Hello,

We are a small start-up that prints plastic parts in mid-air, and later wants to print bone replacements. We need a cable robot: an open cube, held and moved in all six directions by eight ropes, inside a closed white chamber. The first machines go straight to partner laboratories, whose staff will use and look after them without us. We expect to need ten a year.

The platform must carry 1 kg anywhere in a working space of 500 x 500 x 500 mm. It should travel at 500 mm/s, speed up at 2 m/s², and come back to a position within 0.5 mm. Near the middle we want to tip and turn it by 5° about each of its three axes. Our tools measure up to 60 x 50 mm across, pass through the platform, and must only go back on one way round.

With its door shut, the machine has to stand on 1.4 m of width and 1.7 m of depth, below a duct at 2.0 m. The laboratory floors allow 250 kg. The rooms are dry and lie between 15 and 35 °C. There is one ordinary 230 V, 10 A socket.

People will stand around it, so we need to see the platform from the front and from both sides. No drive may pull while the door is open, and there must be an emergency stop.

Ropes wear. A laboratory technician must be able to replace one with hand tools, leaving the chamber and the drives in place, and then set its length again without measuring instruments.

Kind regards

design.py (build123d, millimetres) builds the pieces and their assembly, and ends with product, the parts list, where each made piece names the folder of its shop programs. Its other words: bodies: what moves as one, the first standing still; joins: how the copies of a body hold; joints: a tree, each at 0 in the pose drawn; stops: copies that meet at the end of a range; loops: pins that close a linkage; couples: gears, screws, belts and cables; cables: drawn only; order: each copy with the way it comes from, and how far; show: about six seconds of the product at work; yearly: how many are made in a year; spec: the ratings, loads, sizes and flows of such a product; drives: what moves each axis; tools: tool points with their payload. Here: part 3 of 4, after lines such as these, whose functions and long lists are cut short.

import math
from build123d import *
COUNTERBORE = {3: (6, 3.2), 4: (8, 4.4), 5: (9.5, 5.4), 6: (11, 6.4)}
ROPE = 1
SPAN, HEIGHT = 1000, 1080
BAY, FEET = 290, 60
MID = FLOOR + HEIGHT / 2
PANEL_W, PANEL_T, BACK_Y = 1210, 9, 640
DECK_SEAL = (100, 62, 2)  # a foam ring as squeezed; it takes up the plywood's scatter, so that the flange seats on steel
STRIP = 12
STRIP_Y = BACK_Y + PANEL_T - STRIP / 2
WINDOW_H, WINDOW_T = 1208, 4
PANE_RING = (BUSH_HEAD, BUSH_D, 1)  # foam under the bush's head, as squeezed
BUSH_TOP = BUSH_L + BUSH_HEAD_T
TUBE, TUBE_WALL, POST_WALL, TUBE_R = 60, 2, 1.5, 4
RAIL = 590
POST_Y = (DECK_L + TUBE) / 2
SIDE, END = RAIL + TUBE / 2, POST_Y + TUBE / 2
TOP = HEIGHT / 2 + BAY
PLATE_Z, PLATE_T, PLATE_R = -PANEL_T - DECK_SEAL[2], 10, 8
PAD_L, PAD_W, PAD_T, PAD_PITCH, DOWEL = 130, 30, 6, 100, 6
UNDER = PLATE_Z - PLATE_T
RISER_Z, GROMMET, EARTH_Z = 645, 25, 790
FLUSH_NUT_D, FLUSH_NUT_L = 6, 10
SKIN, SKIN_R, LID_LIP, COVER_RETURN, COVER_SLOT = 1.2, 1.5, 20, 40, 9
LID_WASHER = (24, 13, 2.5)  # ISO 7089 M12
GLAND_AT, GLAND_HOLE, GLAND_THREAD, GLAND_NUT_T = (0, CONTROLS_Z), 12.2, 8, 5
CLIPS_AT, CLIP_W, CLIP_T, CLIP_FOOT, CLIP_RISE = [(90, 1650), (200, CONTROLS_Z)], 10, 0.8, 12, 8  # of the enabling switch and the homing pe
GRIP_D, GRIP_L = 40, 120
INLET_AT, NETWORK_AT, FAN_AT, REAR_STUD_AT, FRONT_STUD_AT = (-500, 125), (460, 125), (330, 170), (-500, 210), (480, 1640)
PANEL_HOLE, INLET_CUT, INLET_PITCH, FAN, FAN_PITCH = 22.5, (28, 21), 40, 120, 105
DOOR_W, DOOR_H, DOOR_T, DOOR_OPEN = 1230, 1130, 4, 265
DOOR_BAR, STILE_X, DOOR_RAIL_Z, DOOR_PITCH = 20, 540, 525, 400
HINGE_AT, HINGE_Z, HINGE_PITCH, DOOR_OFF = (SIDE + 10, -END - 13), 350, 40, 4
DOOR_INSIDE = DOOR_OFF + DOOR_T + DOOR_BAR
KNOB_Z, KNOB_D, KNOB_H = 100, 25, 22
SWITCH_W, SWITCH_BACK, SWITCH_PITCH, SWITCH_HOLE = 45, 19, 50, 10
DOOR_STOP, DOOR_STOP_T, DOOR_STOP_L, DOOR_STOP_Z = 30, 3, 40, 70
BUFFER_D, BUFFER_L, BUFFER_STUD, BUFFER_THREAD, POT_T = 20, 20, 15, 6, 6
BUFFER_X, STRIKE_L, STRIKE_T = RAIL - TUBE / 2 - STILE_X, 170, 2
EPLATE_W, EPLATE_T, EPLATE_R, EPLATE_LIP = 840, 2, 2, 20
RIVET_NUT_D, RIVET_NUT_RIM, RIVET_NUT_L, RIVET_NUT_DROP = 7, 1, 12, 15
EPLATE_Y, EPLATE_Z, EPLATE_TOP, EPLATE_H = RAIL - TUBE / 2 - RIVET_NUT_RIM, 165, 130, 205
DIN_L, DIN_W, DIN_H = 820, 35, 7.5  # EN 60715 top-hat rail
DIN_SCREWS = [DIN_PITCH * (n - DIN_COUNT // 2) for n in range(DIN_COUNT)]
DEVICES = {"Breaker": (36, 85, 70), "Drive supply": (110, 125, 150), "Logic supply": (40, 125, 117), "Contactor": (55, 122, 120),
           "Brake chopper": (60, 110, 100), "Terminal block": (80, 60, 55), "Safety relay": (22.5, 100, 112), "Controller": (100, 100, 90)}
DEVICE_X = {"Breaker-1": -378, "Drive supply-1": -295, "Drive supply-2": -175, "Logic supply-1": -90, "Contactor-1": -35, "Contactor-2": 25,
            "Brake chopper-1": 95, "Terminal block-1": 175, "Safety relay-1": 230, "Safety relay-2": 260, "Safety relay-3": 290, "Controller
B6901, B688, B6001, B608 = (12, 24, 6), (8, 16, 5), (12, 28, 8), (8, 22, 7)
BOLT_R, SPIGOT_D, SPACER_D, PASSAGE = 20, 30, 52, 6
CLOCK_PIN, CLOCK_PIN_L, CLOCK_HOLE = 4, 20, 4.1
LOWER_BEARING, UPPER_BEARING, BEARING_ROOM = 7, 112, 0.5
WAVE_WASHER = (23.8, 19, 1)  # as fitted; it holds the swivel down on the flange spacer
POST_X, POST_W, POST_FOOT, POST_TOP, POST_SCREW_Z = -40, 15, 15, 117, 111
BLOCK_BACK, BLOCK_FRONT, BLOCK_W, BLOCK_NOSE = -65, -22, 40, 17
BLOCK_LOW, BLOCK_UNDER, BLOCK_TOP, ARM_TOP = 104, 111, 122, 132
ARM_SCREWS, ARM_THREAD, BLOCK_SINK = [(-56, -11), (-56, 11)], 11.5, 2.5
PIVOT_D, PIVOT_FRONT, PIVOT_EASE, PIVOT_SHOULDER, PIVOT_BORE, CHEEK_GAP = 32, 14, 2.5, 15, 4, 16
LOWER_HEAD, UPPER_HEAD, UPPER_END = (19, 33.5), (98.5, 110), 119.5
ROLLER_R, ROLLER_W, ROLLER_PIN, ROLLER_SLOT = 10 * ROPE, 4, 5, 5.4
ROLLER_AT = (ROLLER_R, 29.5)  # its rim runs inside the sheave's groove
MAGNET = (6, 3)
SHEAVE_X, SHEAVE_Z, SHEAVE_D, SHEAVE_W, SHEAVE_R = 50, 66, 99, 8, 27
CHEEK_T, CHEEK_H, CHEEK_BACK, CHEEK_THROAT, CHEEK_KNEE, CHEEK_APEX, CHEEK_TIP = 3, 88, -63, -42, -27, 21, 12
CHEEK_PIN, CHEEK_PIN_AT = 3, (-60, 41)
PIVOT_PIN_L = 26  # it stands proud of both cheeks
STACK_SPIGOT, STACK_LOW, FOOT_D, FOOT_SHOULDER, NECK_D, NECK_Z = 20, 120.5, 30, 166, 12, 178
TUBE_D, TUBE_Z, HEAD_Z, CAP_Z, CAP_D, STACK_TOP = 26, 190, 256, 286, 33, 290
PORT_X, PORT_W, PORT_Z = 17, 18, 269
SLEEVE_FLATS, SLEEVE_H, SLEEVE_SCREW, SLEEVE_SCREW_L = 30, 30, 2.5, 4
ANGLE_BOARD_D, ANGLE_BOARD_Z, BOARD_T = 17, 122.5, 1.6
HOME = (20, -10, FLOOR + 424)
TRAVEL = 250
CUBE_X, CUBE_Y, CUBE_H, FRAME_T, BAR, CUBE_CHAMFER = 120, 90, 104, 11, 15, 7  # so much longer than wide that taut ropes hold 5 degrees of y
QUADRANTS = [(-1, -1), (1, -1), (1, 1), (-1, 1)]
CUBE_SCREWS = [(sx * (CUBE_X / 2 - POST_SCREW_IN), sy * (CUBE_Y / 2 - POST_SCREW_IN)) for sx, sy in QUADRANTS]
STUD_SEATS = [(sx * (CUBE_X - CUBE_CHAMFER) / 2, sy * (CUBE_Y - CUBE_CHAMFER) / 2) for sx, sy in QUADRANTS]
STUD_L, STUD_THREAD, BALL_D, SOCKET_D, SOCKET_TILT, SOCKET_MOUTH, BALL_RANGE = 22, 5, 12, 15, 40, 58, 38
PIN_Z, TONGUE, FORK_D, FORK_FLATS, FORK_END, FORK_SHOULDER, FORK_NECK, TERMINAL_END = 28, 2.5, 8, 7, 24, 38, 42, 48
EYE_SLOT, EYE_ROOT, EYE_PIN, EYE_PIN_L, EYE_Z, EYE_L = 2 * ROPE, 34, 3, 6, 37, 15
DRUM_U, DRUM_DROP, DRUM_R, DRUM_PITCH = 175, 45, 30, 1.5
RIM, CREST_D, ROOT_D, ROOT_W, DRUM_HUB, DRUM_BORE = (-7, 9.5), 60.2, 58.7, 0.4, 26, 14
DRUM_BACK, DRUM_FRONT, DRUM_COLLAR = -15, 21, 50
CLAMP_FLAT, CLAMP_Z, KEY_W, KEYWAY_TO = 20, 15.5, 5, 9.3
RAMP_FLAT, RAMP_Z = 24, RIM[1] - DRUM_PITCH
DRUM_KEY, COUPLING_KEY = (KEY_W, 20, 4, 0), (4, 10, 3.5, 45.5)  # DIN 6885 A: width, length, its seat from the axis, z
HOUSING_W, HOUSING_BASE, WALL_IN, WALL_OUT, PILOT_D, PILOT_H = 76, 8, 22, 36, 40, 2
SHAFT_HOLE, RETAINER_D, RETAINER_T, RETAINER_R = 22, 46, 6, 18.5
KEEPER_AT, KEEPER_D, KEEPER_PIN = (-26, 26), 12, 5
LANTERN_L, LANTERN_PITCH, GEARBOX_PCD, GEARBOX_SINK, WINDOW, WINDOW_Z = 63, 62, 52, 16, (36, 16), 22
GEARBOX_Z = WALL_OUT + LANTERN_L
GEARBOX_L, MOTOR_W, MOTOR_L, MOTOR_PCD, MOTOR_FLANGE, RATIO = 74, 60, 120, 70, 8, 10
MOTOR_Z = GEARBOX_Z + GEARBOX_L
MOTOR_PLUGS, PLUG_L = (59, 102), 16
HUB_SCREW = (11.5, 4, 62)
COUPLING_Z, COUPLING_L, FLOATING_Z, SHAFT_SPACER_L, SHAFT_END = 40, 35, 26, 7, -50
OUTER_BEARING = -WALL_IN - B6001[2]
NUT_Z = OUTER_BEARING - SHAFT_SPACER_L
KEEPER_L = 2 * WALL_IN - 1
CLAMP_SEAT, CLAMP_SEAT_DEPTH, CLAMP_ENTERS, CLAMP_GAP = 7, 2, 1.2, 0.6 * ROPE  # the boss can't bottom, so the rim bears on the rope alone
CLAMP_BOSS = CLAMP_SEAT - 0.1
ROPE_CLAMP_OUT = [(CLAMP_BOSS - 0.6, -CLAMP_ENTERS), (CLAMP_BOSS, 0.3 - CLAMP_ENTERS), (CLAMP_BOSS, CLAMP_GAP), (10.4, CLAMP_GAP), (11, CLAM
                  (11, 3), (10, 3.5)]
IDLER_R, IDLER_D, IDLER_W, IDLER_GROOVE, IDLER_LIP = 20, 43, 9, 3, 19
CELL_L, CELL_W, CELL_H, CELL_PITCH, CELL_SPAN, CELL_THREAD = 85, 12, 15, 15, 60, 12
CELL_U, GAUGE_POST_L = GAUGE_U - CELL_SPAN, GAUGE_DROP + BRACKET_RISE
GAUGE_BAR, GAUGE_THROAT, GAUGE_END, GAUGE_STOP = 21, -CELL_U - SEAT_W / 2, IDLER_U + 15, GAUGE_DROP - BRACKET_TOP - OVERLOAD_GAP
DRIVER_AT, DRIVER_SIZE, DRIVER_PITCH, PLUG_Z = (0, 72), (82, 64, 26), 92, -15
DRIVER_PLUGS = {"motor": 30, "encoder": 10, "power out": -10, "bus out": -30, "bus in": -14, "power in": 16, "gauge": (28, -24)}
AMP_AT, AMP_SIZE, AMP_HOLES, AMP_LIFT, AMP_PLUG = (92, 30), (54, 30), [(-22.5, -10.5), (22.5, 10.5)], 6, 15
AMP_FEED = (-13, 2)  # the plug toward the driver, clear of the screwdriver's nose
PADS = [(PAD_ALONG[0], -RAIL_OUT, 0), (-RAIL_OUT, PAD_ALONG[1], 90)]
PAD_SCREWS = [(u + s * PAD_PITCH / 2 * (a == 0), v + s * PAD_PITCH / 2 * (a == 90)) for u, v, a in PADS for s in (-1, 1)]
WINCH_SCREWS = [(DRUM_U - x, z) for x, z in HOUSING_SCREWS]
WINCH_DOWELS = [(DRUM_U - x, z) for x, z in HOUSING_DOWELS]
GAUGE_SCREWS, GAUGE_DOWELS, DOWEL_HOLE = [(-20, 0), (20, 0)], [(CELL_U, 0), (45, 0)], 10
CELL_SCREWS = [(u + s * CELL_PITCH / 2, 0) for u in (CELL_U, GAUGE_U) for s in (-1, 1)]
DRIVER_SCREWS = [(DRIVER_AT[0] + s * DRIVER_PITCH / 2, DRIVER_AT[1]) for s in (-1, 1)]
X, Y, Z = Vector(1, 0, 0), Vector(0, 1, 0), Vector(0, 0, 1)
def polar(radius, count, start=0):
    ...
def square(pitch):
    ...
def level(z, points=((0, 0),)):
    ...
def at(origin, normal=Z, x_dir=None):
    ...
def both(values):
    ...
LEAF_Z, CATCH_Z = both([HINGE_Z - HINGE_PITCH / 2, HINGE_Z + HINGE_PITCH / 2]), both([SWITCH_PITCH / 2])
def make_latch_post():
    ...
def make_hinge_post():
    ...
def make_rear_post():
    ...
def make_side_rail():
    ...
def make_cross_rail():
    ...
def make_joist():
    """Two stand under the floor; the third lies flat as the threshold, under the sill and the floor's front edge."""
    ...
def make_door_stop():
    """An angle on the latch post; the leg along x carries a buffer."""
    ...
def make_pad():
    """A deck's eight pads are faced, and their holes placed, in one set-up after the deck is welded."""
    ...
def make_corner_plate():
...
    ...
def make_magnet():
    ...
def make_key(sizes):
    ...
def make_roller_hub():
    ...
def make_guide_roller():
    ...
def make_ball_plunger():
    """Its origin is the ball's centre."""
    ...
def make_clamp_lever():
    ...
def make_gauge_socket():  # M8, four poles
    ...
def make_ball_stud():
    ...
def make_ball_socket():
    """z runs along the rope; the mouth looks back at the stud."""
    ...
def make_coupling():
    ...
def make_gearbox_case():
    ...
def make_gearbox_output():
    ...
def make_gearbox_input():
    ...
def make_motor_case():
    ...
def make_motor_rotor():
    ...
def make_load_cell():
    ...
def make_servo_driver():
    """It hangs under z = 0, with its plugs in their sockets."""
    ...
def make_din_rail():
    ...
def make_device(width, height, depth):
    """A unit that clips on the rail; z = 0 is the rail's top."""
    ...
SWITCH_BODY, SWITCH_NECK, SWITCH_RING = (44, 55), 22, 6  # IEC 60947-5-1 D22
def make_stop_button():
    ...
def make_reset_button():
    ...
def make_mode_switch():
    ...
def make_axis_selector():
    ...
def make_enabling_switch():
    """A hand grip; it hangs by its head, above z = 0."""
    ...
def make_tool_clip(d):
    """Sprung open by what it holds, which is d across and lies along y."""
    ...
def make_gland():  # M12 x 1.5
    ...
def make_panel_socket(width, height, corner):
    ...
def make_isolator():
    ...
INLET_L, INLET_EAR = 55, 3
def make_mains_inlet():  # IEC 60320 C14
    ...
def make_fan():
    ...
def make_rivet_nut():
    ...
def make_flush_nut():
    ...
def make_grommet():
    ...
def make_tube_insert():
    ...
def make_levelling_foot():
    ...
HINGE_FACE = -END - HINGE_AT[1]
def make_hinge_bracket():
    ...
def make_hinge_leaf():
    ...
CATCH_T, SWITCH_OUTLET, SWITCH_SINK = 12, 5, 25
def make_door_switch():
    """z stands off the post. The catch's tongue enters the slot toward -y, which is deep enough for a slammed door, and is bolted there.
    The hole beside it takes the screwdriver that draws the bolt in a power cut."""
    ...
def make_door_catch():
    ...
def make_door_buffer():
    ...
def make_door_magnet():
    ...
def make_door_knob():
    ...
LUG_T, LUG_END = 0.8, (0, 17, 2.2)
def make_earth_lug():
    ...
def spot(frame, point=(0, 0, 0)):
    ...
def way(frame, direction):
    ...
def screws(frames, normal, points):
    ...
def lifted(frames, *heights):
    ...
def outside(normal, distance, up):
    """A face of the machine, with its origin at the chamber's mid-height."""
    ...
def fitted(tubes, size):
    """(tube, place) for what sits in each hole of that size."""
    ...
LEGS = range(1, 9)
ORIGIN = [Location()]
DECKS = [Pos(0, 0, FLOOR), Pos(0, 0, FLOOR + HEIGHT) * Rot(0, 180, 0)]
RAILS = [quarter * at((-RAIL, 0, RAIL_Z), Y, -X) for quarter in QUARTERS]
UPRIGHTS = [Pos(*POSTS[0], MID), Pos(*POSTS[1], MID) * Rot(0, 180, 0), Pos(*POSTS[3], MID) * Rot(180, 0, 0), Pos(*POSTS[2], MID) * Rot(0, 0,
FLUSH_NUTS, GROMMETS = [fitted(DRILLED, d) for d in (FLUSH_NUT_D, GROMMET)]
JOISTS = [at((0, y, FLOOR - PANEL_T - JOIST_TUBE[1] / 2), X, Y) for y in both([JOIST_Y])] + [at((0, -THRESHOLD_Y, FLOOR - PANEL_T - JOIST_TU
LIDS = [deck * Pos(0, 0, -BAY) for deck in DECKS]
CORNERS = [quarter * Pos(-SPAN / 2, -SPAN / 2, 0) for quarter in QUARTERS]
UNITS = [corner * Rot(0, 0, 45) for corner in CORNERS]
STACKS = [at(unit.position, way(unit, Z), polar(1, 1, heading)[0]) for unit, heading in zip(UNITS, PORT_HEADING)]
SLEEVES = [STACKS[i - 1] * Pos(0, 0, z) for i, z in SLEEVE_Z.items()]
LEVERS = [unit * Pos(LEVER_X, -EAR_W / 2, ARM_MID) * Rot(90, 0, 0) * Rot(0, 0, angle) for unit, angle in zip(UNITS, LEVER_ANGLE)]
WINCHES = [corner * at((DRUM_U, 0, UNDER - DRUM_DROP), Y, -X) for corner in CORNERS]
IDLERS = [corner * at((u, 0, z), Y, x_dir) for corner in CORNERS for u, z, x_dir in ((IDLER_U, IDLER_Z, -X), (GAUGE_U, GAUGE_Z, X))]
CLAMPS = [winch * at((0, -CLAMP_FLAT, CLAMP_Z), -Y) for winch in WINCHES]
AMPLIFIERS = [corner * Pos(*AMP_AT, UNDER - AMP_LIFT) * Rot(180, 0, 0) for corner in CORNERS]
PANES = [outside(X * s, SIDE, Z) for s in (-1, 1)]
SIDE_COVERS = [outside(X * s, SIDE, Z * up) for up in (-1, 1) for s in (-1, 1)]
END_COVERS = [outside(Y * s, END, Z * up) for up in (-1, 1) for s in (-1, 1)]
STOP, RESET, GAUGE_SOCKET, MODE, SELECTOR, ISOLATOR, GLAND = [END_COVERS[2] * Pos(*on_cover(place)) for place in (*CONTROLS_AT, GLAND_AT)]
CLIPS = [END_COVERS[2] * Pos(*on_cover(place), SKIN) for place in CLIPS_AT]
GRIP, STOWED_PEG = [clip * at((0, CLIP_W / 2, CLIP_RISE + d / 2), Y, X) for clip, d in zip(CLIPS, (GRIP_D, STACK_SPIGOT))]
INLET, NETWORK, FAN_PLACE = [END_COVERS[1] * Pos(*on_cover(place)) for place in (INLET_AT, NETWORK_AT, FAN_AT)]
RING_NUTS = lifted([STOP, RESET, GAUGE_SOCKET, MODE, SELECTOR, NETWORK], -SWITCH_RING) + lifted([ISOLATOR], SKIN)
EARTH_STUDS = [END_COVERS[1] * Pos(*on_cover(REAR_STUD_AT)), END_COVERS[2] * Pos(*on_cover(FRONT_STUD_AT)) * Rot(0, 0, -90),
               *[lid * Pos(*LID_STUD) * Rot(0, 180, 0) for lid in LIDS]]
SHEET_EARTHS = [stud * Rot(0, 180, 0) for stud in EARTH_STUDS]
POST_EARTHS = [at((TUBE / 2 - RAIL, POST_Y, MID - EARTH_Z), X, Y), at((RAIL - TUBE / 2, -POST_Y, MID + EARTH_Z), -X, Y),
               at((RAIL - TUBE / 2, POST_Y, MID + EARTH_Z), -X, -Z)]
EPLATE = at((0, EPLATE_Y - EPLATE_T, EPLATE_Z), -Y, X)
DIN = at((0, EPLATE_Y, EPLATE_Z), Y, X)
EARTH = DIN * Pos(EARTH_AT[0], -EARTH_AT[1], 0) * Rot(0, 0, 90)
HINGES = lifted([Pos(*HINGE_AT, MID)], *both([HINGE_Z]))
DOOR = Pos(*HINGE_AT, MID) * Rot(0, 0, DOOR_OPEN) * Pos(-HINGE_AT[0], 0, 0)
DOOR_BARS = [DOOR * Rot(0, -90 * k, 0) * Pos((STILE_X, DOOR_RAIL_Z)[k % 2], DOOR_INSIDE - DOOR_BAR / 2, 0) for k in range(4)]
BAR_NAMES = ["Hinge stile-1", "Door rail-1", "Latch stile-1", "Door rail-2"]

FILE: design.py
BAR_NUTS = fitted(zip(BAR_NAMES, DOOR_BARS, map(door_holes, ("hinge", "rail", "latch", "rail"))), FLUSH_NUT_D)
DOOR_SWITCH = at((TUBE / 2 - RAIL, SWITCH_BACK - POST_Y, MID), X, -Z)
DOOR_STOP_Y = HINGE_AT[1] + DOOR_INSIDE + STRIKE_T + POT_T + BUFFER_L + DOOR_STOP_T
DOOR_STOPS = [at((TUBE / 2 - RAIL, DOOR_STOP_Y, MID + z), -Z, X) for z in both([DOOR_STOP_Z])]
BUFFERS = screws(DOOR_STOPS, Y, [(BUFFER_X, DOOR_STOP_T, 0)])
PLATFORM = Pos(*HOME)
CUBE_FACES = [PLATFORM * Pos(0, 0, -CUBE_H / 2), PLATFORM * Pos(0, 0, CUBE_H / 2) * Rot(0, 180, 0)]


def stud_seat(unit):
    """The platform's corner nearest to a pulley unit."""
    sx, sy, sz = (math.copysign(1, v) for v in unit.position - Z * MID)
    return at((*STUD_SEATS[QUADRANTS.index((sx, sy))], sz * (CUBE_H - FRAME_T) / 2), (sx, sy, 0))


def leg(unit, pose):
    """Inverse kinematics: the swivel's angle, the rope's slope and its free length, for a pose of the platform."""
    ball = spot(unit.inverse() * pose * stud_seat(unit), (0, 0, STUD_L))
    out, up = math.hypot(ball.X, ball.Y) - SHEAVE_X, ball.Z - SHEAVE_Z
    free = math.sqrt(out**2 + up**2 - SHEAVE_R**2)
    return math.degrees(math.atan2(ball.Y, ball.X)), math.degrees(math.atan2(up, out) + math.atan2(SHEAVE_R, free)), free


YAW, SLOPE, FREE = zip(*[leg(unit, PLATFORM) for unit in UNITS])
SWIVELS = [unit * Rot(0, 0, yaw) for unit, yaw in zip(UNITS, YAW)]
AXLES = [swivel * Pos(SHEAVE_X, 0, SHEAVE_Z) * Rot(90, 0, 0) for swivel in SWIVELS]
CHEEK_SCREWS = [axle * at(p, Z * s) for axle in AXLES for s in (-1, 1) for p in level(s * (CHEEK_GAP / 2 + CHEEK_T), CHEEK_HOLES)]
ROLLERS = [swivel * Pos(ROLLER_AT[0], 0, ROLLER_AT[1]) * Rot(90, 0, 0) for swivel in SWIVELS]
SHEAVES = [axle * Rot(0, 0, slope) for axle, slope in zip(AXLES, SLOPE)]
ROPE_ENDS = [sheave * at((free, -SHEAVE_R, 0), -X, -Y) for sheave, free in zip(SHEAVES, FREE)]
STUDS = [PLATFORM * stud_seat(unit) for unit in UNITS]

if __name__ == "__main__":
    def each(piece, places):
        return [place * piece for place in places]

    assembly = Compound(children=[
        UPRIGHTS[0] * make_latch_post(),  # Latch post-1
        UPRIGHTS[1] * make_hinge_post(),  # Hinge post-1
        *each(make_rear_post(), UPRIGHTS[2:]),  # Rear post
        *each(make_side_rail(), RAILS[0::2]),  # Side rail
        *each(make_cross_rail(), RAILS[1::2]),  # Cross rail
        *each(make_joist(), JOISTS),  # Joist
        *each(make_door_stop(), DOOR_STOPS),  # Door stop
        *each(make_pad(), [c * Pos(u, v, UNDER) * Rot(0, 0, a) for c in CORNERS for u, v, a in PADS]),  # Pad
        *each(make_tube_insert(), [at(p, Z * s, X) for s in (-1, 1) for p in level(MID + s * TOP, POSTS)]),  # Tube insert
        *each(make_flush_nut(), [place for _, place in FLUSH_NUTS]),  # Flush nut
        *each(make_grommet(), [place for _, place in GROMMETS]),  # Grommet
        *each(make_levelling_foot(), [Pos(*p) for p in POSTS]),  # Levelling foot
        *each(make_nut(12, 18, 10.8), screws(ORIGIN, -Z, level(FEET - SKIN - LID_WASHER[2], POSTS))),  # Foot nut
        *each(make_bay_lid(), LIDS),  # Bay lid
        *each(ring(*LID_WASHER), screws(LIDS, -Z, level(-SKIN, POSTS))),  # Lid washer
        *each(make_lid_bolt(), screws(ORIGIN, Z, level(MID + TOP + SKIN + LID_WASHER[2], POSTS))),  # Lid bolt

        *each(ring(*DECK_SEAL), lifted(CORNERS, PLATE_Z)),  # Deck seal
        *each(make_deck_panel(), DECKS),  # Deck panel
        outside(Y, BACK_Y, Z) * make_back_panel(),  # Back panel-1
        PANES[0] * make_window(),  # Window-1
        PANES[1] * make_window(),  # Side wall-1
        *each(make_long_strip(), [p * at((0, y, -STRIP / 2), X, Y) for p in PANES for y in both([(HEIGHT + STRIP) / 2])]),  # Long strip
        *each(make_upright_strip(), [p * at((x, 0, -STRIP / 2), Y, X) for p in PANES for x in both([STRIP_Y])]),  # Upright strip
        *each(make_pane_bush(), screws(PANES, Z, level(0, PANE_SCREWS))),  # Pane bush
        *each(ring(*PANE_RING), screws(PANES, Z, level(WINDOW_T, PANE_SCREWS))),  # Pane ring
        *each(make_button_screw(4, 16), screws(PANES, Z, level(BUSH_TOP, PANE_SCREWS))),  # Pane screw
        *each(make_side_cover(), SIDE_COVERS),  # Side cover
        END_COVERS[2] * make_front_cover(),  # Front cover-1
        END_COVERS[1] * make_rear_cover(),  # Rear cover-1
        *each(make_plain_cover(), END_COVERS[0::3]),  # Plain cover
        *each(make_button_screw(4, 10), screws(SIDE_COVERS, Z, level(SKIN, SIDE_COVER_SCREWS))),  # Side cover screw
        *each(make_button_screw(4, 10), screws(END_COVERS, Z, level(SKIN, END_COVER_SCREWS))),  # End cover screw
        DOOR * at((0, DOOR_OFF, 0), Y, X) * make_door(),  # Door-1
        DOOR_BARS[0] * make_hinge_stile(),  # Hinge stile-1
        DOOR_BARS[2] * make_latch_stile(),  # Latch stile-1
        *each(make_door_rail(), DOOR_BARS[1::2]),  # Door rail
        *each(make_flush_nut(), [place for _, place in BAR_NUTS]),  # Door nut
        *each(make_button_screw(4, 12), screws([DOOR], -Y, [(x, DOOR_OFF, z) for x, z in SHEET_SCREWS])),  # Sheet screw
        *each(make_hinge_bracket(), HINGES),  # Hinge bracket
        *each(make_hinge_leaf(), [hinge * Rot(0, 0, DOOR_OPEN) for hinge in HINGES]),  # Hinge leaf
        *each(make_countersunk_screw(4, 12), screws(HINGES, -Y, [(RAIL - HINGE_AT[0], HINGE_FACE - 4, z) for z in both([HINGE_PITCH / 2])])),  # Hinge screw
        DOOR * at((-STILE_X, DOOR_OFF, KNOB_Z), -Y) * make_door_knob(),  # Door knob-1
        DOOR * at((-STILE_X, DOOR_INSIDE, 0), Y, X) * make_strike_plate(),  # Strike plate-1
        DOOR * at((-STILE_X, DOOR_INSIDE + STRIKE_T, 0), Y, X) * make_door_catch(),  # Door catch-1
        *each(make_button_screw(4, 30), screws([DOOR], Y, [(x, DOOR_INSIDE, z) for x, z in LEAF_SCREWS])),  # Door screw
        DOOR * at((-STILE_X, DOOR_INSIDE, KNOB_Z), Y) * make_button_screw(4, 35),  # Knob screw-1
        *each(make_button_screw(4, 35), screws([DOOR], -Y, [(x, DOOR_OFF, z) for x, z in CATCH_SCREWS])),  # Catch screw
        DOOR_SWITCH * make_door_switch(),  # Door switch-1
        *each(make_cap_screw(4, 30), screws([DOOR_SWITCH], Z, [(x, 0, SWITCH_W - SWITCH_SINK) for x in CATCH_Z])),  # Switch screw
        *each(make_door_buffer(), BUFFERS),  # Door buffer
        *each(make_door_magnet(), lifted(BUFFERS, BUFFER_L)),  # Door magnet
        *each(make_nut(6, 10, 5.2, 1.8), screws(BUFFERS, -Z, level(-DOOR_STOP_T))),  # Buffer nut
        EPLATE * make_electrical_plate(),  # Electrical plate-1
        *each(make_rivet_nut(), screws([EPLATE], Z, level(-EPLATE_T - RIVET_NUT_RIM, EPLATE_HOLES))),  # Rivet nut
        *each(make_button_screw(5, 16), screws([EPLATE], Z, level(0, EPLATE_HOLES))),  # Electrical plate screw
        DIN * make_din_rail(),  # Device rail-1
        *each(make_button_screw(4, 8), screws([DIN], Z, [(x, 0, 1) for x in DIN_SCREWS])),  # Rail screw
        *each(make_earth_lug(), [EARTH, *SHEET_EARTHS, *POST_EARTHS]),  # Earth lug
        *each(make_button_screw(4, 8), lifted([EARTH], LUG_T) + lifted(EARTH_STUDS, SKIN) + lifted(POST_EARTHS, LUG_T)),  # Earth screw
        *each(make_nut(4, 7, 3.2), lifted(SHEET_EARTHS, LUG_T)),  # Earth nut
        *each(make_nut(4, 7, 3.2), screws([EPLATE], Z, level(0, EPLATE_BOLTS))),  # Plate nut
        DIN * Pos(DEVICE_X["Breaker-1"], 0, DIN_H) * make_device(*DEVICES["Breaker"]),  # Breaker-1
        *each(make_device(*DEVICES["Drive supply"]), [DIN * Pos(DEVICE_X[f"Drive supply-{k}"], 0, DIN_H) for k in (1, 2)]),  # Drive supply
        DIN * Pos(DEVICE_X["Logic supply-1"], 0, DIN_H) * make_device(*DEVICES["Logic supply"]),  # Logic supply-1
        *each(make_device(*DEVICES["Contactor"]), [DIN * Pos(DEVICE_X[f"Contactor-{k}"], 0, DIN_H) for k in (1, 2)]),  # Contactor
        DIN * Pos(DEVICE_X["Brake chopper-1"], 0, DIN_H) * make_device(*DEVICES["Brake chopper"]),  # Brake chopper-1
        DIN * Pos(DEVICE_X["Terminal block-1"], 0, DIN_H) * make_device(*DEVICES["Terminal block"]),  # Terminal block-1
        *each(make_device(*DEVICES["Safety relay"]), [DIN * Pos(DEVICE_X[f"Safety relay-{k}"], 0, DIN_H) for k in (1, 2, 3)]),  # Safety relay
        DIN * Pos(DEVICE_X["Controller-1"], 0, DIN_H) * make_device(*DEVICES["Controller"]),  # Controller-1
        STOP * Pos(0, 0, SKIN) * make_stop_button(),  # Stop button-1
        RESET * Pos(0, 0, SKIN) * make_reset_button(),  # Reset button-1
        GAUGE_SOCKET * Pos(0, 0, SKIN) * make_panel_socket(8, 8, 3.9),  # Calibration socket-1
        MODE * Pos(0, 0, SKIN) * make_mode_switch(),  # Mode switch-1
        SELECTOR * Pos(0, 0, SKIN) * make_axis_selector(),  # Axis selector-1
        NETWORK * Pos(0, 0, SKIN) * make_panel_socket(12, 10, 0.5),  # Network socket-1
        ISOLATOR * make_isolator(),  # Isolator-1
        *each(ring(32, SWITCH_NECK, SWITCH_RING), RING_NUTS),  # Ring nut
        GLAND * Pos(0, 0, SKIN) * make_gland(),  # Gland-1
        GLAND * Pos(0, 0, -GLAND_NUT_T) * make_nut(12, 17, GLAND_NUT_T),  # Gland nut-1
        CLIPS[0] * make_tool_clip(GRIP_D),  # Grip clip-1
        CLIPS[1] * make_tool_clip(STACK_SPIGOT),  # Peg clip-1
        *each(make_button_screw(4, 8), lifted(CLIPS, CLIP_T)),  # Clip screw
        *each(make_nut(4, 7, 3.2), screws(CLIPS, -Z, level(-SKIN))),  # Clip nut
        GRIP * make_enabling_switch(),  # Enabling switch-1
        STOWED_PEG * Pos(0, 0, -ARM_TOP) * make_homing_peg(),  # Homing peg-1
        INLET * make_mains_inlet(),  # Mains inlet-1
        *each(make_button_screw(3, 8), screws([INLET], Z, [(x, 0, SKIN) for x in both([INLET_PITCH / 2])])),  # Inlet screw
        *each(make_nut(3, 5.5, 2.4), screws([INLET], -Z, [(x, 0, -INLET_EAR) for x in both([INLET_PITCH / 2])])),  # Inlet nut
        FAN_PLACE * make_fan(),  # Fan-1
        *each(make_button_screw(4, 12), screws([FAN_PLACE], Z, level(SKIN, square(FAN_PITCH)))),  # Fan screw
        *each(make_corner_plate(), lifted(CORNERS, PLATE_Z)),  # Corner plate
        *each(make_cap_screw(6, 12), screws(CORNERS, Z, level(PLATE_Z - COUNTERBORE[6][1], PAD_SCREWS))),  # Pad screw
        *each(make_dowel(DOWEL, 16), screws(CORNERS, Z, [(u, v, UNDER - PAD_T) for u, v, _ in PADS])),  # Pad dowel
        *each(make_winch_housing(), WINCHES),  # Winch housing
        *each(make_cap_screw(6, 16), screws(CORNERS, -Z, level(UNDER - HOUSING_BASE, WINCH_SCREWS))),  # Winch screw
        *each(make_dowel(DOWEL, 16), screws(CORNERS, Z, level(UNDER - HOUSING_BASE, WINCH_DOWELS))),  # Winch dowel
        *each(make_outer_ring(*B6001), lifted(WINCHES, OUTER_BEARING, FLOATING_Z)),  # Drum bearing outer
        *each(make_inner_ring(*B6001), lifted(WINCHES, OUTER_BEARING, FLOATING_Z)),  # Drum bearing inner
        *each(make_bearing_retainer(), lifted(WINCHES, -WALL_IN)),  # Bearing retainer
        *each(make_cap_screw(3, 20), screws(WINCHES, -Z, level(-WALL_OUT, polar(RETAINER_R, 3, 90)))),  # Retainer screw
        *each(make_dowel(KEEPER_PIN, 55), screws(WINCHES, Z, level(-WALL_OUT, [KEEPER_AT]))),  # Keeper pin
        *each(make_keeper_roller(), screws(WINCHES, Z, level(-KEEPER_L / 2, [KEEPER_AT]))),  # Keeper roller
        *each(make_drum(), WINCHES),  # Drum
        *each(make_drum_shaft(), WINCHES),  # Drum shaft
        *each(make_key(DRUM_KEY), WINCHES),  # Drum key
        *each(make_key(COUPLING_KEY), WINCHES),  # Coupling key
        *each(make_shaft_spacer(), lifted(WINCHES, -WALL_IN, NUT_Z)),  # Shaft spacer
        *each(make_nut(10, 16, 8.4, 3), screws(WINCHES, -Z, level(NUT_Z))),  # Locknut
        *each(make_rope_clamp(), CLAMPS),  # Rope clamp
        *each(make_cap_screw(4, 12), lifted(CLAMPS, ROPE_CLAMP_OUT[-1][1])),  # Rope clamp screw
        *each(make_coupling(), lifted(WINCHES, COUPLING_Z)),  # Coupling
        *each(make_lantern(), lifted(WINCHES, WALL_OUT)),  # Lantern
        *each(make_cap_screw(5, 70), screws(WINCHES, Z, level(GEARBOX_Z, square(LANTERN_PITCH)))),  # Lantern screw
        *each(make_gearbox_case(), lifted(WINCHES, GEARBOX_Z)),  # Gearbox case
        *each(make_gearbox_output(), lifted(WINCHES, GEARBOX_Z)),  # Gearbox output
        *each(make_gearbox_input(), lifted(WINCHES, GEARBOX_Z)),  # Gearbox input
        *each(make_cap_screw(4, 12), screws(WINCHES, -Y, [(HUB_SCREW[0], -HUB_SCREW[1], GEARBOX_Z + HUB_SCREW[2])])),  # Hub screw
        *each(make_cap_screw(5, 55), screws(WINCHES, -Z, level(WALL_OUT + GEARBOX_SINK, polar(GEARBOX_PCD / 2, 4, 45)))),  # Gearbox screw
        *each(make_motor_case(), lifted(WINCHES, MOTOR_Z)),  # Motor stator
        *each(make_motor_rotor(), lifted(WINCHES, MOTOR_Z)),  # Motor rotor
        *each(make_cap_screw(4, 16), screws(WINCHES, Z, level(MOTOR_Z + MOTOR_FLANGE, polar(MOTOR_PCD / 2, 4, 45)))),  # Motor screw
        *each(make_idler_bracket(), IDLERS[1::2]),  # Idler bracket
        *each(make_idler(), IDLERS),  # Idler
        *each(make_outer_ring(*B608), lifted(IDLERS, -B608[2] / 2)),  # Idler bearing outer
        *each(make_inner_ring(*B608), lifted(IDLERS, -B608[2] / 2)),  # Idler bearing inner
        *each(make_button_screw(5, 12), lifted(IDLERS, B608[2] / 2)),  # Idler screw
        *each(make_cell_post(), [c * at((0, 0, UNDER), Y, X) for c in CORNERS]),  # Cell post
        *each(make_load_cell(), [c * Pos(CELL_U + CELL_SPAN / 2, 0, UNDER - GAUGE_POST_L) for c in CORNERS]),  # Load cell
        *each(make_cap_screw(5, 25), screws(CORNERS, -Z, level(UNDER - GAUGE_POST_L - CELL_H, CELL_SCREWS))),  # Cell screw
        *each(make_cap_screw(5, 30), screws(CORNERS, -Z, level(UNDER - GAUGE_BAR, GAUGE_SCREWS))),  # Gauge screw
        *each(make_dowel(DOWEL, 16), screws(CORNERS, Z, level(UNDER - 8, GAUGE_DOWELS))),  # Gauge dowel
        *each(make_servo_driver(), [c * Pos(*DRIVER_AT, UNDER) for c in CORNERS]),  # Servo driver
        *each(make_cap_screw(4, 12), screws(CORNERS, -Z, level(UNDER - 3, DRIVER_SCREWS))),  # Driver screw
        *each(make_amplifier_board(), AMPLIFIERS),  # Amplifier board
        *each(ring(6, 3.2, AMP_LIFT), screws(AMPLIFIERS, -Z, level(0, AMP_HOLES))),  # Board spacer
        *each(make_cap_screw(3, 16), screws(AMPLIFIERS, Z, level(BOARD_T, AMP_HOLES))),  # Board screw
        *each(make_flange_spacer(), UNITS),  # Flange spacer
        *each(make_dowel(CLOCK_PIN, CLOCK_PIN_L), screws(UNITS, Z, level((PLATE_Z - CLOCK_PIN_L) / 2, [CLOCK_AT]))),  # Spacer pin
        *each(make_flange(), UNITS),  # Flange
        *each(make_cap_screw(5, 35), screws(UNITS, -Z, level(UNDER, polar(BOLT_R, 4)))),  # Flange screw
        *each(make_bracket_base(), UNITS),  # Bracket base
        *each(make_bracket_post(), [u * Pos(POST_X, 0, 0) for u in UNITS]),  # Bracket post
        *each(make_countersunk_screw(5, 25), screws(UNITS, -Z, [(POST_X, 0, 0)])),  # Post screw
        *each(make_top_block(), UNITS),  # Top block
        *each(make_cap_screw(5, 16), [u * at((POST_X, s * (BLOCK_W / 2 - BLOCK_SINK), POST_SCREW_Z), Y * s) for u in UNITS for s in (-1, 1)]),  # Block screw
        *each(make_clamp_plate(), UNITS),  # Clamp plate
        *each(make_cap_screw(4, 16), screws(UNITS, Z, level(ARM_TOP - COUNTERBORE[4][1], ARM_SCREWS))),  # Clamp plate screw
        *each(make_clamp_lever(), LEVERS),  # Clamp lever
        *each(make_ball_plunger(), screws(UNITS, -Y, [(0, -DETENT_R, ARM_MID)])),  # Ball plunger
        *each(ring(*WAVE_WASHER), lifted(UNITS, UPPER_BEARING + B6901[2])),  # Wave washer
        *each(make_outer_ring(*B6901), lifted(UNITS, LOWER_BEARING, UPPER_BEARING)),  # Swivel bearing outer
        *each(make_inner_ring(*B6901), lifted(SWIVELS, LOWER_BEARING, UPPER_BEARING)),  # Swivel bearing inner
        *each(make_lower_pivot(), SWIVELS),  # Lower pivot
        *each(make_upper_pivot(), SWIVELS),  # Upper pivot
        *each(make_magnet(), lifted(SWIVELS, UPPER_END - MAGNET[1])),  # Angle magnet
        *each(make_guide_roller(), ROLLERS),  # Guide roller
        *each(make_roller_hub(), lifted(ROLLERS, 0.05 - ROLLER_SLOT / 2)),  # Guide roller hub
        *each(make_dowel(ROLLER_PIN, PIVOT_PIN_L), screws(AXLES, Z, level(-PIVOT_PIN_L / 2, CHEEK_DOWELS))),  # Pivot pin
        *each(make_dowel(CHEEK_PIN, CHEEK_GAP + 2 * CHEEK_T), screws(AXLES, Z, level(-CHEEK_GAP / 2 - CHEEK_T, CHEEK_PINS))),  # Cheek pin
        *each(make_cheek(), lifted(AXLES, -CHEEK_GAP / 2 - CHEEK_T, CHEEK_GAP / 2)),  # Cheek
        *each(make_button_screw(4, 10), CHEEK_SCREWS),  # Cheek screw
        *each(make_sheave(), SHEAVES),  # Sheave
        *each(make_outer_ring(*B688), lifted(SHEAVES, -B688[2], 0)),  # Sheave bearing outer
        *each(make_inner_ring(*B688), lifted(AXLES, -B688[2], 0)),  # Sheave bearing inner
        *each(make_sheave_axle(), AXLES),  # Sheave axle
        *each(make_axle_spacer(), lifted(AXLES, B688[2])),  # Axle spacer
        *each(make_stack_foot(), STACKS),  # Stack foot
        *each(make_angle_board(), screws(STACKS, -Z, level(ANGLE_BOARD_Z + BOARD_T))),  # Angle board
        *each(make_stack_tube(), STACKS),  # Stack tube
        *each(make_stack_head(), STACKS),  # Stack head
        *each(make_gauge_socket(), screws(STACKS, X, [(PORT_X, 0, PORT_Z)])),  # Stack socket
        *each(make_stack_collar(), SLEEVES),  # Stack collar
        *each(make_set_screw(SLEEVE_SCREW, SLEEVE_SCREW_L), screws(SLEEVES, Y, [(0, TUBE_D / 2 + SLEEVE_SCREW_L, SLEEVE_H / 2)])),  # Collar screw
        *each(make_cube_frame(), CUBE_FACES),  # Cube frame
        *each(make_cube_post(), [PLATFORM * Pos(*p) * Rot(0, 0, 180 + 90 * k) for k, p in enumerate(CUBE_SCREWS)]),  # Cube post
        *each(make_cap_screw(3, 12), screws(CUBE_FACES, -Z, level(COUNTERBORE[3][1], CUBE_SCREWS))),  # Cube screw
        *each(make_ball_stud(), STUDS),  # Ball stud
        *each(make_ball_socket(), ROPE_ENDS),  # Ball socket
        *each(make_rope_terminal(), ROPE_ENDS),  # Rope terminal
        *each(make_dowel(EYE_PIN, EYE_PIN_L), screws(ROPE_ENDS, Y, [(0, -EYE_PIN_L / 2, EYE_Z)])),  # Eye pin
        *each(make_cap_screw(3, 12), screws(ROPE_ENDS, Y, [(0, FORK_FLATS / 2, PIN_Z)])),  # Terminal screw
        *each(make_nut(3, 5.5, 2.4, 1.6), screws(ROPE_ENDS, -Y, [(0, -FORK_FLATS / 2, PIN_Z)])),  # Terminal nut
    ])


# ================================================================ ropes and wiring
# The rope is 1 mm 12-strand HMPE with a spliced eye at each end. It breaks at 1.9 kN, and at 1.7 kN in a buried splice: 5.7 times the peak.
# Neither end counts on friction; behind 3.6 dead turns, in the groove and on the collar, the drum's eye sees 110 N at most.
def rope(i):
    """From the drum's clamp, round idler and gauge, up the swivel axis, over the roller and under the sheave to the terminal."""
    k = i - 1

    def arc(body, frame, radius, angles):
        sense = math.copysign(1, angles[-1] - angles[0])
        return [[body, spot(frame, (x * radius, y * radius, 0)), way(frame, (-sense * y, sense * x, 0))] for a in angles for x, y in polar(1, 1, a)]

    def eye(body, frame, radius):
        """From the splice's throat, which lies toward -x, round a pin and back."""
        spread = math.degrees(math.asin(radius / EYE_L))
        bight, throat = arc(body, frame, radius, [90 + spread, 50, 0, -50, -90 - spread]), spot(frame, (-EYE_L, 0, 0))
        return [[body, throat, bight[0][2]], *bight, [body, throat, bight[-1][2]]]

    lift = RAMP_FLAT + ROPE / 2
    foot, mouth = [math.sqrt(radius**2 - lift**2) for radius in ((DRUM_COLLAR + ROPE) / 2, DRUM_R)]
    ramp = [[f"drum {i}", spot(WINCHES[k], (lift, y, z + ROPE / 2)), way(WINCHES[k], -Y)] for y, z in ((foot, RIM[1]), (ROPE - mouth, RAMP_Z))]
    ramp += arc(f"drum {i}", WINCHES[k] * Pos(0, 0, RAMP_Z + ROPE / 2), DRUM_R, [-math.degrees(math.atan2(mouth + ROPE, lift)), -90])[:1]
    wound = [p for step in range(67, -1, -1)
             for p in arc(f"drum {i}", WINCHES[k] * Pos(0, 0, DRUM_PITCH * step / 12), DRUM_R, [90 + 30 * step, 89 + 30 * step])[:1]]
    clamped = eye(f"drum {i}", WINCHES[k] * at((0, -CLAMP_FLAT - CLAMP_GAP / 2, CLAMP_Z), -Y, X), (CLAMP_BOSS + ROPE) / 2)
    spliced = [p for step in range(1, 11)
               for p in arc(f"drum {i}", WINCHES[k] * Pos(0, 0, CLAMP_Z - step / 2), (DRUM_COLLAR + ROPE) / 2, [230 - 20 * step, 0])[:1]]
    bay = arc("frame", IDLERS[2 * k], IDLER_R, [90, 60, 30, 0]) + arc("frame", IDLERS[2 * k + 1], IDLER_R, [0, 30, 60, 90, 120, 150, 180])
    gap = (SHEAVE_X - ROLLER_AT[0], SHEAVE_Z - ROLLER_AT[1])
    rise = math.degrees(math.atan2(gap[1], gap[0]) - math.asin((ROLLER_R + SHEAVE_R) / math.hypot(*gap)))
    swivel = arc(f"swivel {i}", ROLLERS[k], ROLLER_R, [180, 135 + rise / 2, 90 + rise]) + arc(f"swivel {i}", AXLES[k], SHEAVE_R, [rise - 90, 0])[:1]
    leaving = [f"sheave {i}", spot(SHEAVES[k], (0, -SHEAVE_R, 0)), way(SHEAVES[k], X)]
    ending = [[f"rope end {i}", spot(ROPE_ENDS[k], (0, 0, EYE_Z + EYE_L + 5)), way(ROPE_ENDS[k], -Z)],
              *eye(f"rope end {i}", ROPE_ENDS[k] * at((0, 0, EYE_Z), Y, -Z), (EYE_PIN + ROPE) / 2)]
    start = ["frame", spot(WINCHES[k], (3, DRUM_R, 0)), way(WINCHES[k], X)]
    return {"d": ROPE, "finish": "#2b2b2b plastic", "through": [*clamped, *spliced, *ramp, *wound, start, *bay, *swivel, leaving, *ending]}


def lead(d, corners, colour="grey"):
    """A fixed cable through the given corners, each rounded to a little over three diameters."""
    p = [Vector(c) for c in corners]
    through = [["frame", p[0], (p[1] - p[0]).normalized()]]
    for a, b, c in zip(p, p[1:], p[2:]):
        into, out = (b - a).normalized(), (c - b).normalized()
        back = 3.3 * d * math.tan(math.radians(into.get_angle(out)) / 2)
        through += [["frame", b - into * back, into], ["frame", b + out * back, out]]
    return {"d": d, "finish": f"{colour} rubber", "through": [*through, ["frame", p[-1], (p[-1] - p[-2]).normalized()]]}


def near(frame, *points):
    return [spot(frame, p) for p in points]

POWER, BUS, MAINS, SIGNAL, EARTH_WIRE = 12, 5.5, 6.5, 4, 3.5
PLUG_LEVEL, RING_LEVEL = UNDER + PLUG_Z, -125
PLUG_U, PLUG_V = DRIVER_AT[0] + DRIVER_SIZE[0] / 2 + 12, DRIVER_AT[1] + DRIVER_SIZE[1] / 2 + 12


def into_driver(i, kind):
    v = DRIVER_AT[1] + DRIVER_PLUGS[f"{kind} in"]
    return near(CORNERS[i - 1], (300, v, RING_LEVEL), (130, v, RING_LEVEL), (90, v, PLUG_LEVEL), (PLUG_U, v, PLUG_LEVEL))


def out_of_driver(i, kind):
    u = DRIVER_AT[0] + DRIVER_PLUGS[f"{kind} out"]
    return near(CORNERS[i - 1], (u, PLUG_V, PLUG_LEVEL), (u, 200, PLUG_LEVEL), (u, 320, RING_LEVEL), (u, 400, RING_LEVEL))


def corner_leads(i):
    corner, board, stack = CORNERS[i - 1], AMPLIFIERS[i - 1], STACKS[i - 1]
    shaft, cell = UNDER - DRUM_DROP, UNDER - GAUGE_POST_L - CELL_H / 2
    leads = []
    for name, z, d, colour in zip(("motor", "encoder"), MOTOR_PLUGS, (7, 5), ("orange", "grey")):
        u, v = DRIVER_AT[0] + DRIVER_PLUGS[name], MOTOR_Z + z
        leads.append(lead(d, near(corner, (u, PLUG_V, PLUG_LEVEL), (u, 135, PLUG_LEVEL), (u, 175, shaft), (u, v, shaft),
                                  (DRUM_U - MOTOR_W / 2 - PLUG_L, v, shaft)), colour))
    tail, (u, v) = CELL_U + (CELL_SPAN - CELL_L) / 2, AMP_AT
    leads.append(lead(3, near(corner, (tail, 0, cell), (tail - 14, 0, cell), (tail - 14, v, cell), (u + AMP_PLUG, v, cell))
                      + near(board, (AMP_PLUG, 0, BOARD_T)), "black"))
    plug = [a + b for a, b in zip(DRIVER_AT, DRIVER_PLUGS["gauge"])]
    leads.append(lead(3, near(board, (*AMP_FEED, BOARD_T))
                      + near(corner, (u + AMP_FEED[0], v - AMP_FEED[1], -75), (*plug, -75), (*plug, UNDER - DRIVER_SIZE[2] - 6)), "black"))
    leads.append(lead(2.5, near(stack, (0, 0, ANGLE_BOARD_Z + BOARD_T), (0, 0, PORT_Z), (PORT_X - 8, 0, PORT_Z)), "black"))
    return leads


def terminal(copy, side, dx, y):
    """A terminal on the top (1) or the underside (-1) of a rail device."""
    return DEVICE_X[copy] + dx, y, EPLATE_Z + side * DEVICES[copy[:-2]][1] / 2


OVER, BENEATH, MAINS_TRAY, SIGNAL_TRAY = 252, 78, 70, 85


def link(d, side, a, b, colour="grey"):
    start, end = terminal(a[0], side, *a[1:]), terminal(b[0], side, *b[1:])
    z = OVER if side > 0 else BENEATH
    return lead(d, [start, (*start[:2], z), (*end[:2], z), end], colour)


def riser(side):
    """Up the inside of a rear post, from grommet to grommet."""
    return [(side * (RAIL + 12), POST_Y, MID + z) for z in both([RISER_Z])]


def front_riser(side, dy, dz, tray=SIGNAL_TRAY):
    """From the floor of the lower bay up the inside of a front post, into the upper bay; dy and dz keep the leads apart."""
    low, high, x, y = MID - RISER_Z + dz, MID + RISER_Z - dz, side * (480 + dy + 2 * dz), dy - POST_Y
    return [(x, -650, tray), (x, -650, low), (x, y, low), (side * (RAIL - dz), y, low), (side * (RAIL - dz), y, high), (x, y, high)]


def from_rail(copy, dx, y):
    """Down from a device and forward across the floor of the bay."""
    start = terminal(copy, -1, dx, y)
    return [start, (*start[:2], SIGNAL_TRAY), (start[0], -300 - dx, SIGNAL_TRAY)]


def to_control(way_up, back, room):
    """On from the top of a riser to the back of what sits in the front cover."""
    return [*way_up, (way_up[-1][0], back.Y + room, back.Z), back + Y * room, back]


def earth_leads():
    plate, rear, front, floor, roof, rear_post, front_post, roof_post = [spot(lug, LUG_END) for lug in (EARTH, *SHEET_EARTHS, *POST_EARTHS)]
    pins = [Vector(INLET_AT[0], END - back, INLET_AT[1] + z) for back, z in ((44, 13), (30, 13), (16, 13), (48, -13))]
    return [lead(EARTH_WIRE, corners, "green") for corners in (
        [pins[0], pins[0] + Z * 62, (-440, plate.Y + 10, plate.Z), (-400, plate.Y, plate.Z), plate],
        [pins[1], pins[1] + Z * 30, (rear_post.X, rear_post.Y, pins[1].Z + 30), rear_post],
        [pins[2], pins[2] + Z * 17, rear - Z * 15, rear],
        [pins[3], (pins[3].X, pins[3].Y, floor.Z), floor],
        [front_post, (front_post.X, front_post.Y, front.Z), front + X * 20, front],
        [roof_post, roof_post - Y * 28, roof + Y * 28, roof])]


def bay_leads():
    low, high = MID - RISER_Z, MID + RISER_Z
    floor_feed, ceiling_feed = terminal("Terminal block-1", -1, 10, 600), terminal("Terminal block-1", 1, 10, 600)
    bus, fan, breaker = terminal("Controller-1", -1, -40, 600), terminal("Controller-1", 1, 30, 630), terminal("Breaker-1", 1, 0, 610)
    stop, reset, gauge, mode, selector, network = [spot(place, (0, 0, SKIN - SWITCH_BODY[1])) for place in (STOP, RESET, GAUGE_SOCKET, MODE, SELECTOR, NETWORK)]
    inlet, isolator = spot(INLET, (0, 0, -INLET_L)), spot(ISOLATOR, (0, 0, -SWITCH_BODY[1]))
    port = (DEVICE_X["Controller-1"] + DEVICES["Controller"][0] / 2, 630, network.Z)
    door = spot(DOOR_SWITCH, (0, 0, -SWITCH_OUTLET))
    power_3, bus_3, power_7, bus_7 = into_driver(3, "power"), into_driver(3, "bus"), into_driver(7, "power"), into_driver(7, "bus")
    return [
        lead(MAINS, [inlet, inlet - Y * 90, (inlet.X, 520, MAINS_TRAY), *to_control(front_riser(1, -4, 0, MAINS_TRAY), isolator + X * 10, 35)], "black"),
        lead(MAINS, [breaker, (*breaker[:2], 232), (-450, breaker[1], 232), (-450, breaker[1], MAINS_TRAY), (-450, 520, MAINS_TRAY),
                     *to_control(front_riser(1, 4, 0, MAINS_TRAY), isolator - X * 10, 50)], "black"),
        link(MAINS, -1, ("Breaker-1", 0, 610), ("Drive supply-1", -30, 610), "black"),
        link(MAINS, -1, ("Drive supply-1", 30, 640), ("Drive supply-2", -30, 640), "black"),
        link(MAINS, -1, ("Drive supply-2", 30, 610), ("Logic supply-1", 0, 610), "black"),
        link(7, 1, ("Drive supply-1", 0, 648), ("Drive supply-2", -30, 648), "red"),
        link(7, 1, ("Drive supply-2", 30, 660), ("Contactor-1", -10, 660), "red"),
        link(7, -1, ("Contactor-1", 0, 620), ("Contactor-2", 0, 620), "red"),
        link(7, 1, ("Contactor-2", 0, 582), ("Terminal block-1", -30, 582), "red"),
        link(7, -1, ("Brake chopper-1", 0, 582), ("Terminal block-1", -30, 582), "red"),
        link(7, 1, ("Drive supply-1", 0, 638), ("Drive supply-2", -30, 638), "white"),
        link(7, 1, ("Drive supply-2", 30, 592), ("Terminal block-1", -30, 592), "white"),
        link(7, -1, ("Brake chopper-1", 0, 592), ("Terminal block-1", -30, 592), "white"),
        link(5, 1, ("Logic supply-1", 0, 603), ("Terminal block-1", -10, 603), "blue"),
        link(SIGNAL, -1, ("Terminal block-1", 30, 606), ("Safety relay-1", 0, 630), "blue"),
        link(SIGNAL, 1, ("Safety relay-1", 0, 640), ("Safety relay-2", 0, 640), "blue"),
        link(SIGNAL, 1, ("Safety relay-1", 0, 582), ("Terminal block-1", 30, 582), "blue"),
        link(SIGNAL, -1, ("Safety relay-2", 0, 660), ("Contactor-2", 0, 660), "blue"),
        link(SIGNAL, 1, ("Contactor-2", 10, 628), ("Contactor-1", 10, 628), "blue"),
        link(SIGNAL, 1, ("Safety relay-2", 0, 600), ("Controller-1", -20, 600), "blue"),
        link(SIGNAL, 1, ("Safety relay-2", 0, 660), ("Safety relay-3", 0, 660), "blue"),
        link(SIGNAL, 1, ("Safety relay-3", 0, 620), ("Controller-1", -20, 620), "blue"),
        lead(3, [fan, (*fan[:2], OVER), (FAN_AT[0], END - 12, OVER), (FAN_AT[0], END - 12, FAN_AT[1] + FAN / 2)], "black"),
        lead(BUS, [network, (network.X, *port[1:]), port], "purple"),
        lead(SIGNAL, [*from_rail("Safety relay-1", -5, 580), *to_control(front_riser(-1, -2.5, 5), stop, 25)], "yellow"),
        lead(SIGNAL, [*from_rail("Safety relay-2", 5, 600), *to_control(front_riser(-1, 2.5, 0), reset, 35)], "blue"),
        lead(SIGNAL, [*from_rail("Controller-1", 20, 600), *to_control(front_riser(-1, -2.5, 0), gauge, 45)], "black"),
        lead(SIGNAL, [*from_rail("Safety relay-3", 0, 620), *to_control(front_riser(-1, 2.5, -5), mode - X * 5, 55)], "yellow"),
        lead(SIGNAL, [*from_rail("Controller-1", 30, 600), *to_control(front_riser(-1, -2.5, -5), selector, 65)], "black"),
        lead(5, [*near(GRIP, (0, 0, -GRIP_L), (0, 0, -GRIP_L - 35)), *near(GLAND, (0, -80, 50), (0, 0, 50), (0, 0, SKIN - SWITCH_BODY[1] - 25)),
                 selector + Y * 25 + Z * 15, mode + X * 5 + Y * 25, mode + X * 5], "black"),
        lead(SIGNAL, [*from_rail("Safety relay-2", -5, 580), *front_riser(-1, 2.5, 5)[:4], door - X * 21, door], "yellow"),
        lead(POWER, [floor_feed, (*floor_feed[:2], BENEATH), (floor_feed[0], power_3[0].Y, BENEATH),
                     (floor_feed[0], power_3[0].Y, power_3[0].Z), *power_3[1:]]),
        lead(BUS, [bus, (*bus[:2], BENEATH), (bus[0], bus_3[0].Y, BENEATH), (bus[0], bus_3[0].Y, bus_3[0].Z), *bus_3[1:]], "purple"),
        lead(POWER, [ceiling_feed, (*ceiling_feed[:2], low), (ceiling_feed[0], POST_Y, low), *riser(-1), (-130, POST_Y, high),
                     (-130, power_7[0].Y, power_7[0].Z), *power_7[1:]]),
        lead(BUS, [*out_of_driver(4, "bus"), (150, 530, 215), (480, 530, 215), (480, POST_Y, low), *riser(1), (0, POST_Y, high),
                   (0, bus_7[0].Y, high + 40), (-160, bus_7[0].Y, high + 40), *bus_7], "purple"),
    ]


# Supply rails
#   230 V, 10 A: filtered inlet > up the hinge post to the isolator and back > breaker with 30 mA earth-fault trip > the three supplies.
#     Earth: from the inlet to the plate, the frame, the rear cover and the lower lid, and from the frame to the front cover and the upper lid,
#     each at a stud of its own on bare metal. The other covers carry nothing electric, and are screwed to the frame on bare seats.
#   48 V, 40 A: two drive supplies in parallel > two 80 A contactors in series > 76 A terminal block, with the brake chopper >
#     one hybrid cable for each deck (6 mm2, 40 A, fused at 35 A), looped through drivers 3, 2, 1, 4 and, by the left rear post, 7, 6, 5, 8.
#     Between the devices plus is a red core of 10 mm2 and the return a white one, from the terminal block to both supplies and the chopper.
#     A deck's four motors take 33 A at most, and all eight 66 A. Four ropes hauling at the peak and at full speed are 1.1 kW and draw 1.5 kW
#     of the 1.9 kW; the ropes that pay out feed back into the same rail, and the controller holds the sum under 40 A.
#   24 V, 10 A: logic supply > fused terminal block > safety relays, controller and fan, and through the hybrid cables to the drivers' logic.
#     Eight brakes 58 W, drivers and encoders 32, contactor coils 44 (DC, so no more at pull-in), controller 15, safety relays 8,
#     amplifiers 4 and fan 3: 164 W, 68% of the supply's 240.
#   24 V, switched by the safety relays: the brakes' supply (2.4 A) and two torque-off channels, on three further cores of each hybrid cable.
#   5 V: made on each amplifier board for its bridge, and by the controller for the calibration socket.
# Each motor (5.5 A, limited to 8.3 A) and its brake: its own driver (10 A, 20 A peak, brake output), by the orange cable.
# Each encoder: the driver's encoder input, by the grey cable. Each load cell: its amplifier board, then the driver's analogue input;
#   a slack rope gives 0.5 V, within 0.12 before taring, and each newton 6 mV more.
#   The cell's lead (5 V) ends in a JST PH plug and the driver's (24 V) in the longer, thinner JST EH, so neither enters the other's socket.
# Controller: EtherCAT through drivers 3, 2, 1, 4, up the right rear post, then 7, 6, 5, 8. It takes its commands from the network socket
#   and switches the fan.
# Stop button: both channels of safety relay 1. Door switch: both channels of safety relay 2. Each has a yellow cable.
#   The relays' contacts lie in series. Either one tells the controller to ramp down, and 0.1 s later drops both contactors, both torque-off
#   channels and the brakes' supply. No motor has torque with the door open.
# Door lock: a spring bolts the shut door. The coil that frees it is fed through one mirror contact of each contactor in series, so it draws
#   its 6 W only while both are out. The bolt's contact goes to the controller, which starts no drive before the bolt is home, and stops
#   the drives if it is drawn. Turning the mode switch to "set-up" drops the contactors and so frees the door.
# Reset button: the monitored start input of relays 1 and 2, through the contactors' mirror contacts. Nothing restarts by itself.
# Mode switch: at "run" two of its contacts close the door switch's channels. At "set-up" these are open, so that 48 V and torque stay off,
#   and the other two join the enabling switch to both channels of safety relay 3, whose contacts bridge relay 2 in the brakes' supply alone.
#   The stop button's relay stays in series. Axis selector: four digital inputs of the controller.
# Roping: at "set-up", while the enabling switch is held at its middle position, the controller has the selected driver lift its brake,
#   and that rope is drawn out by hand against the idle gearing. Letting go, or squeezing through, sets the brake again.
# Homing: the homing peg is clamped in place of the stack of the unit straight above or below, and the rope's terminal is screwed to it.
#   With the sheave facing the chamber's middle and the door shut, the winch pulls to 20 N. The peg's eye lies on the swivel's own axis,
#   865 from where the rope leaves the sheave; calibration finds each unit's true figure once, and the multi-turn encoder keeps the length.
#   The rope is then long enough to go straight on to the cube.
# Each angle board: the socket in its stack's head. For calibration only, at rest, an M8 lead joins it to the calibration socket and so to
#   the controller's analogue input. Its zero is taught halfway between the swivel's two stops, whenever the stack has been unclamped.
RING = [(3, 2), (2, 1), (1, 4), (7, 6), (6, 5), (5, 8)]
CABLES = ([rope(i) for i in LEGS] + [c for i in LEGS for c in corner_leads(i)] + earth_leads() + bay_leads()
          + [lead(d, out_of_driver(a, kind) + into_driver(b, kind), colour)
             for a, b in RING for kind, d, colour in (("power", POWER, "grey"), ("bus", BUS, "purple"))])


# ================================================================ bodies, joints and joins
def of(piece, i, count=1):
    """The copies of a piece in the i-th unit that has count of them."""
    return [f"{piece}-{(i - 1) * count + n}" for n in range(1, count + 1)]


def one(i, *pieces):
    return [f"{piece}-{i}" for piece in pieces]


def hinge(name, on, frame, **more):
    return {"name": name, "type": "hinge", "on": on, "moves": name, "at": frame.position, "axis": way(frame, Z), **more}


WORKSPACE = [Pos(sx * TRAVEL, sy * TRAVEL, MID + sz * TRAVEL) for sx, sy in QUADRANTS for sz in (-1, 1)]
DOOR_BACK = 270 - DOOR_OPEN - math.degrees((KNOB_H - DOOR_OFF + SIDE + WINDOW_T - HINGE_AT[0]) / (HINGE_AT[0] + STILE_X - KNOB_D / 2))
BODIES = {"frame": [],
          "platform": of("Cube frame", 1, 2) + of("Cube post", 1, 4) + of("Cube screw", 1, 8) + of("Ball stud", 1, 8),
          "door": one(1, "Door", "Door knob", "Knob screw", "Strike plate", "Door catch") + of("Hinge leaf", 1, 2) + of("Door screw", 1, 4)
          + of("Catch screw", 1, 2) + BAR_NAMES + of("Door nut", 1, len(BAR_NUTS)) + of("Sheet screw", 1, len(SHEET_SCREWS))}
JOINTS = [hinge("door", "frame", HINGES[0], range=[-DOOR_OPEN, DOOR_BACK])]
STOPS = [{"joint": "door", "at": -DOOR_OPEN, "between": ["Strike plate-1", "Door magnet-1"]},
         {"joint": "door", "at": DOOR_BACK, "between": ["Door knob-1", "Side wall-1"]}]
LOOPS, COUPLES, DRIVES, JOINS = [], [], [], []
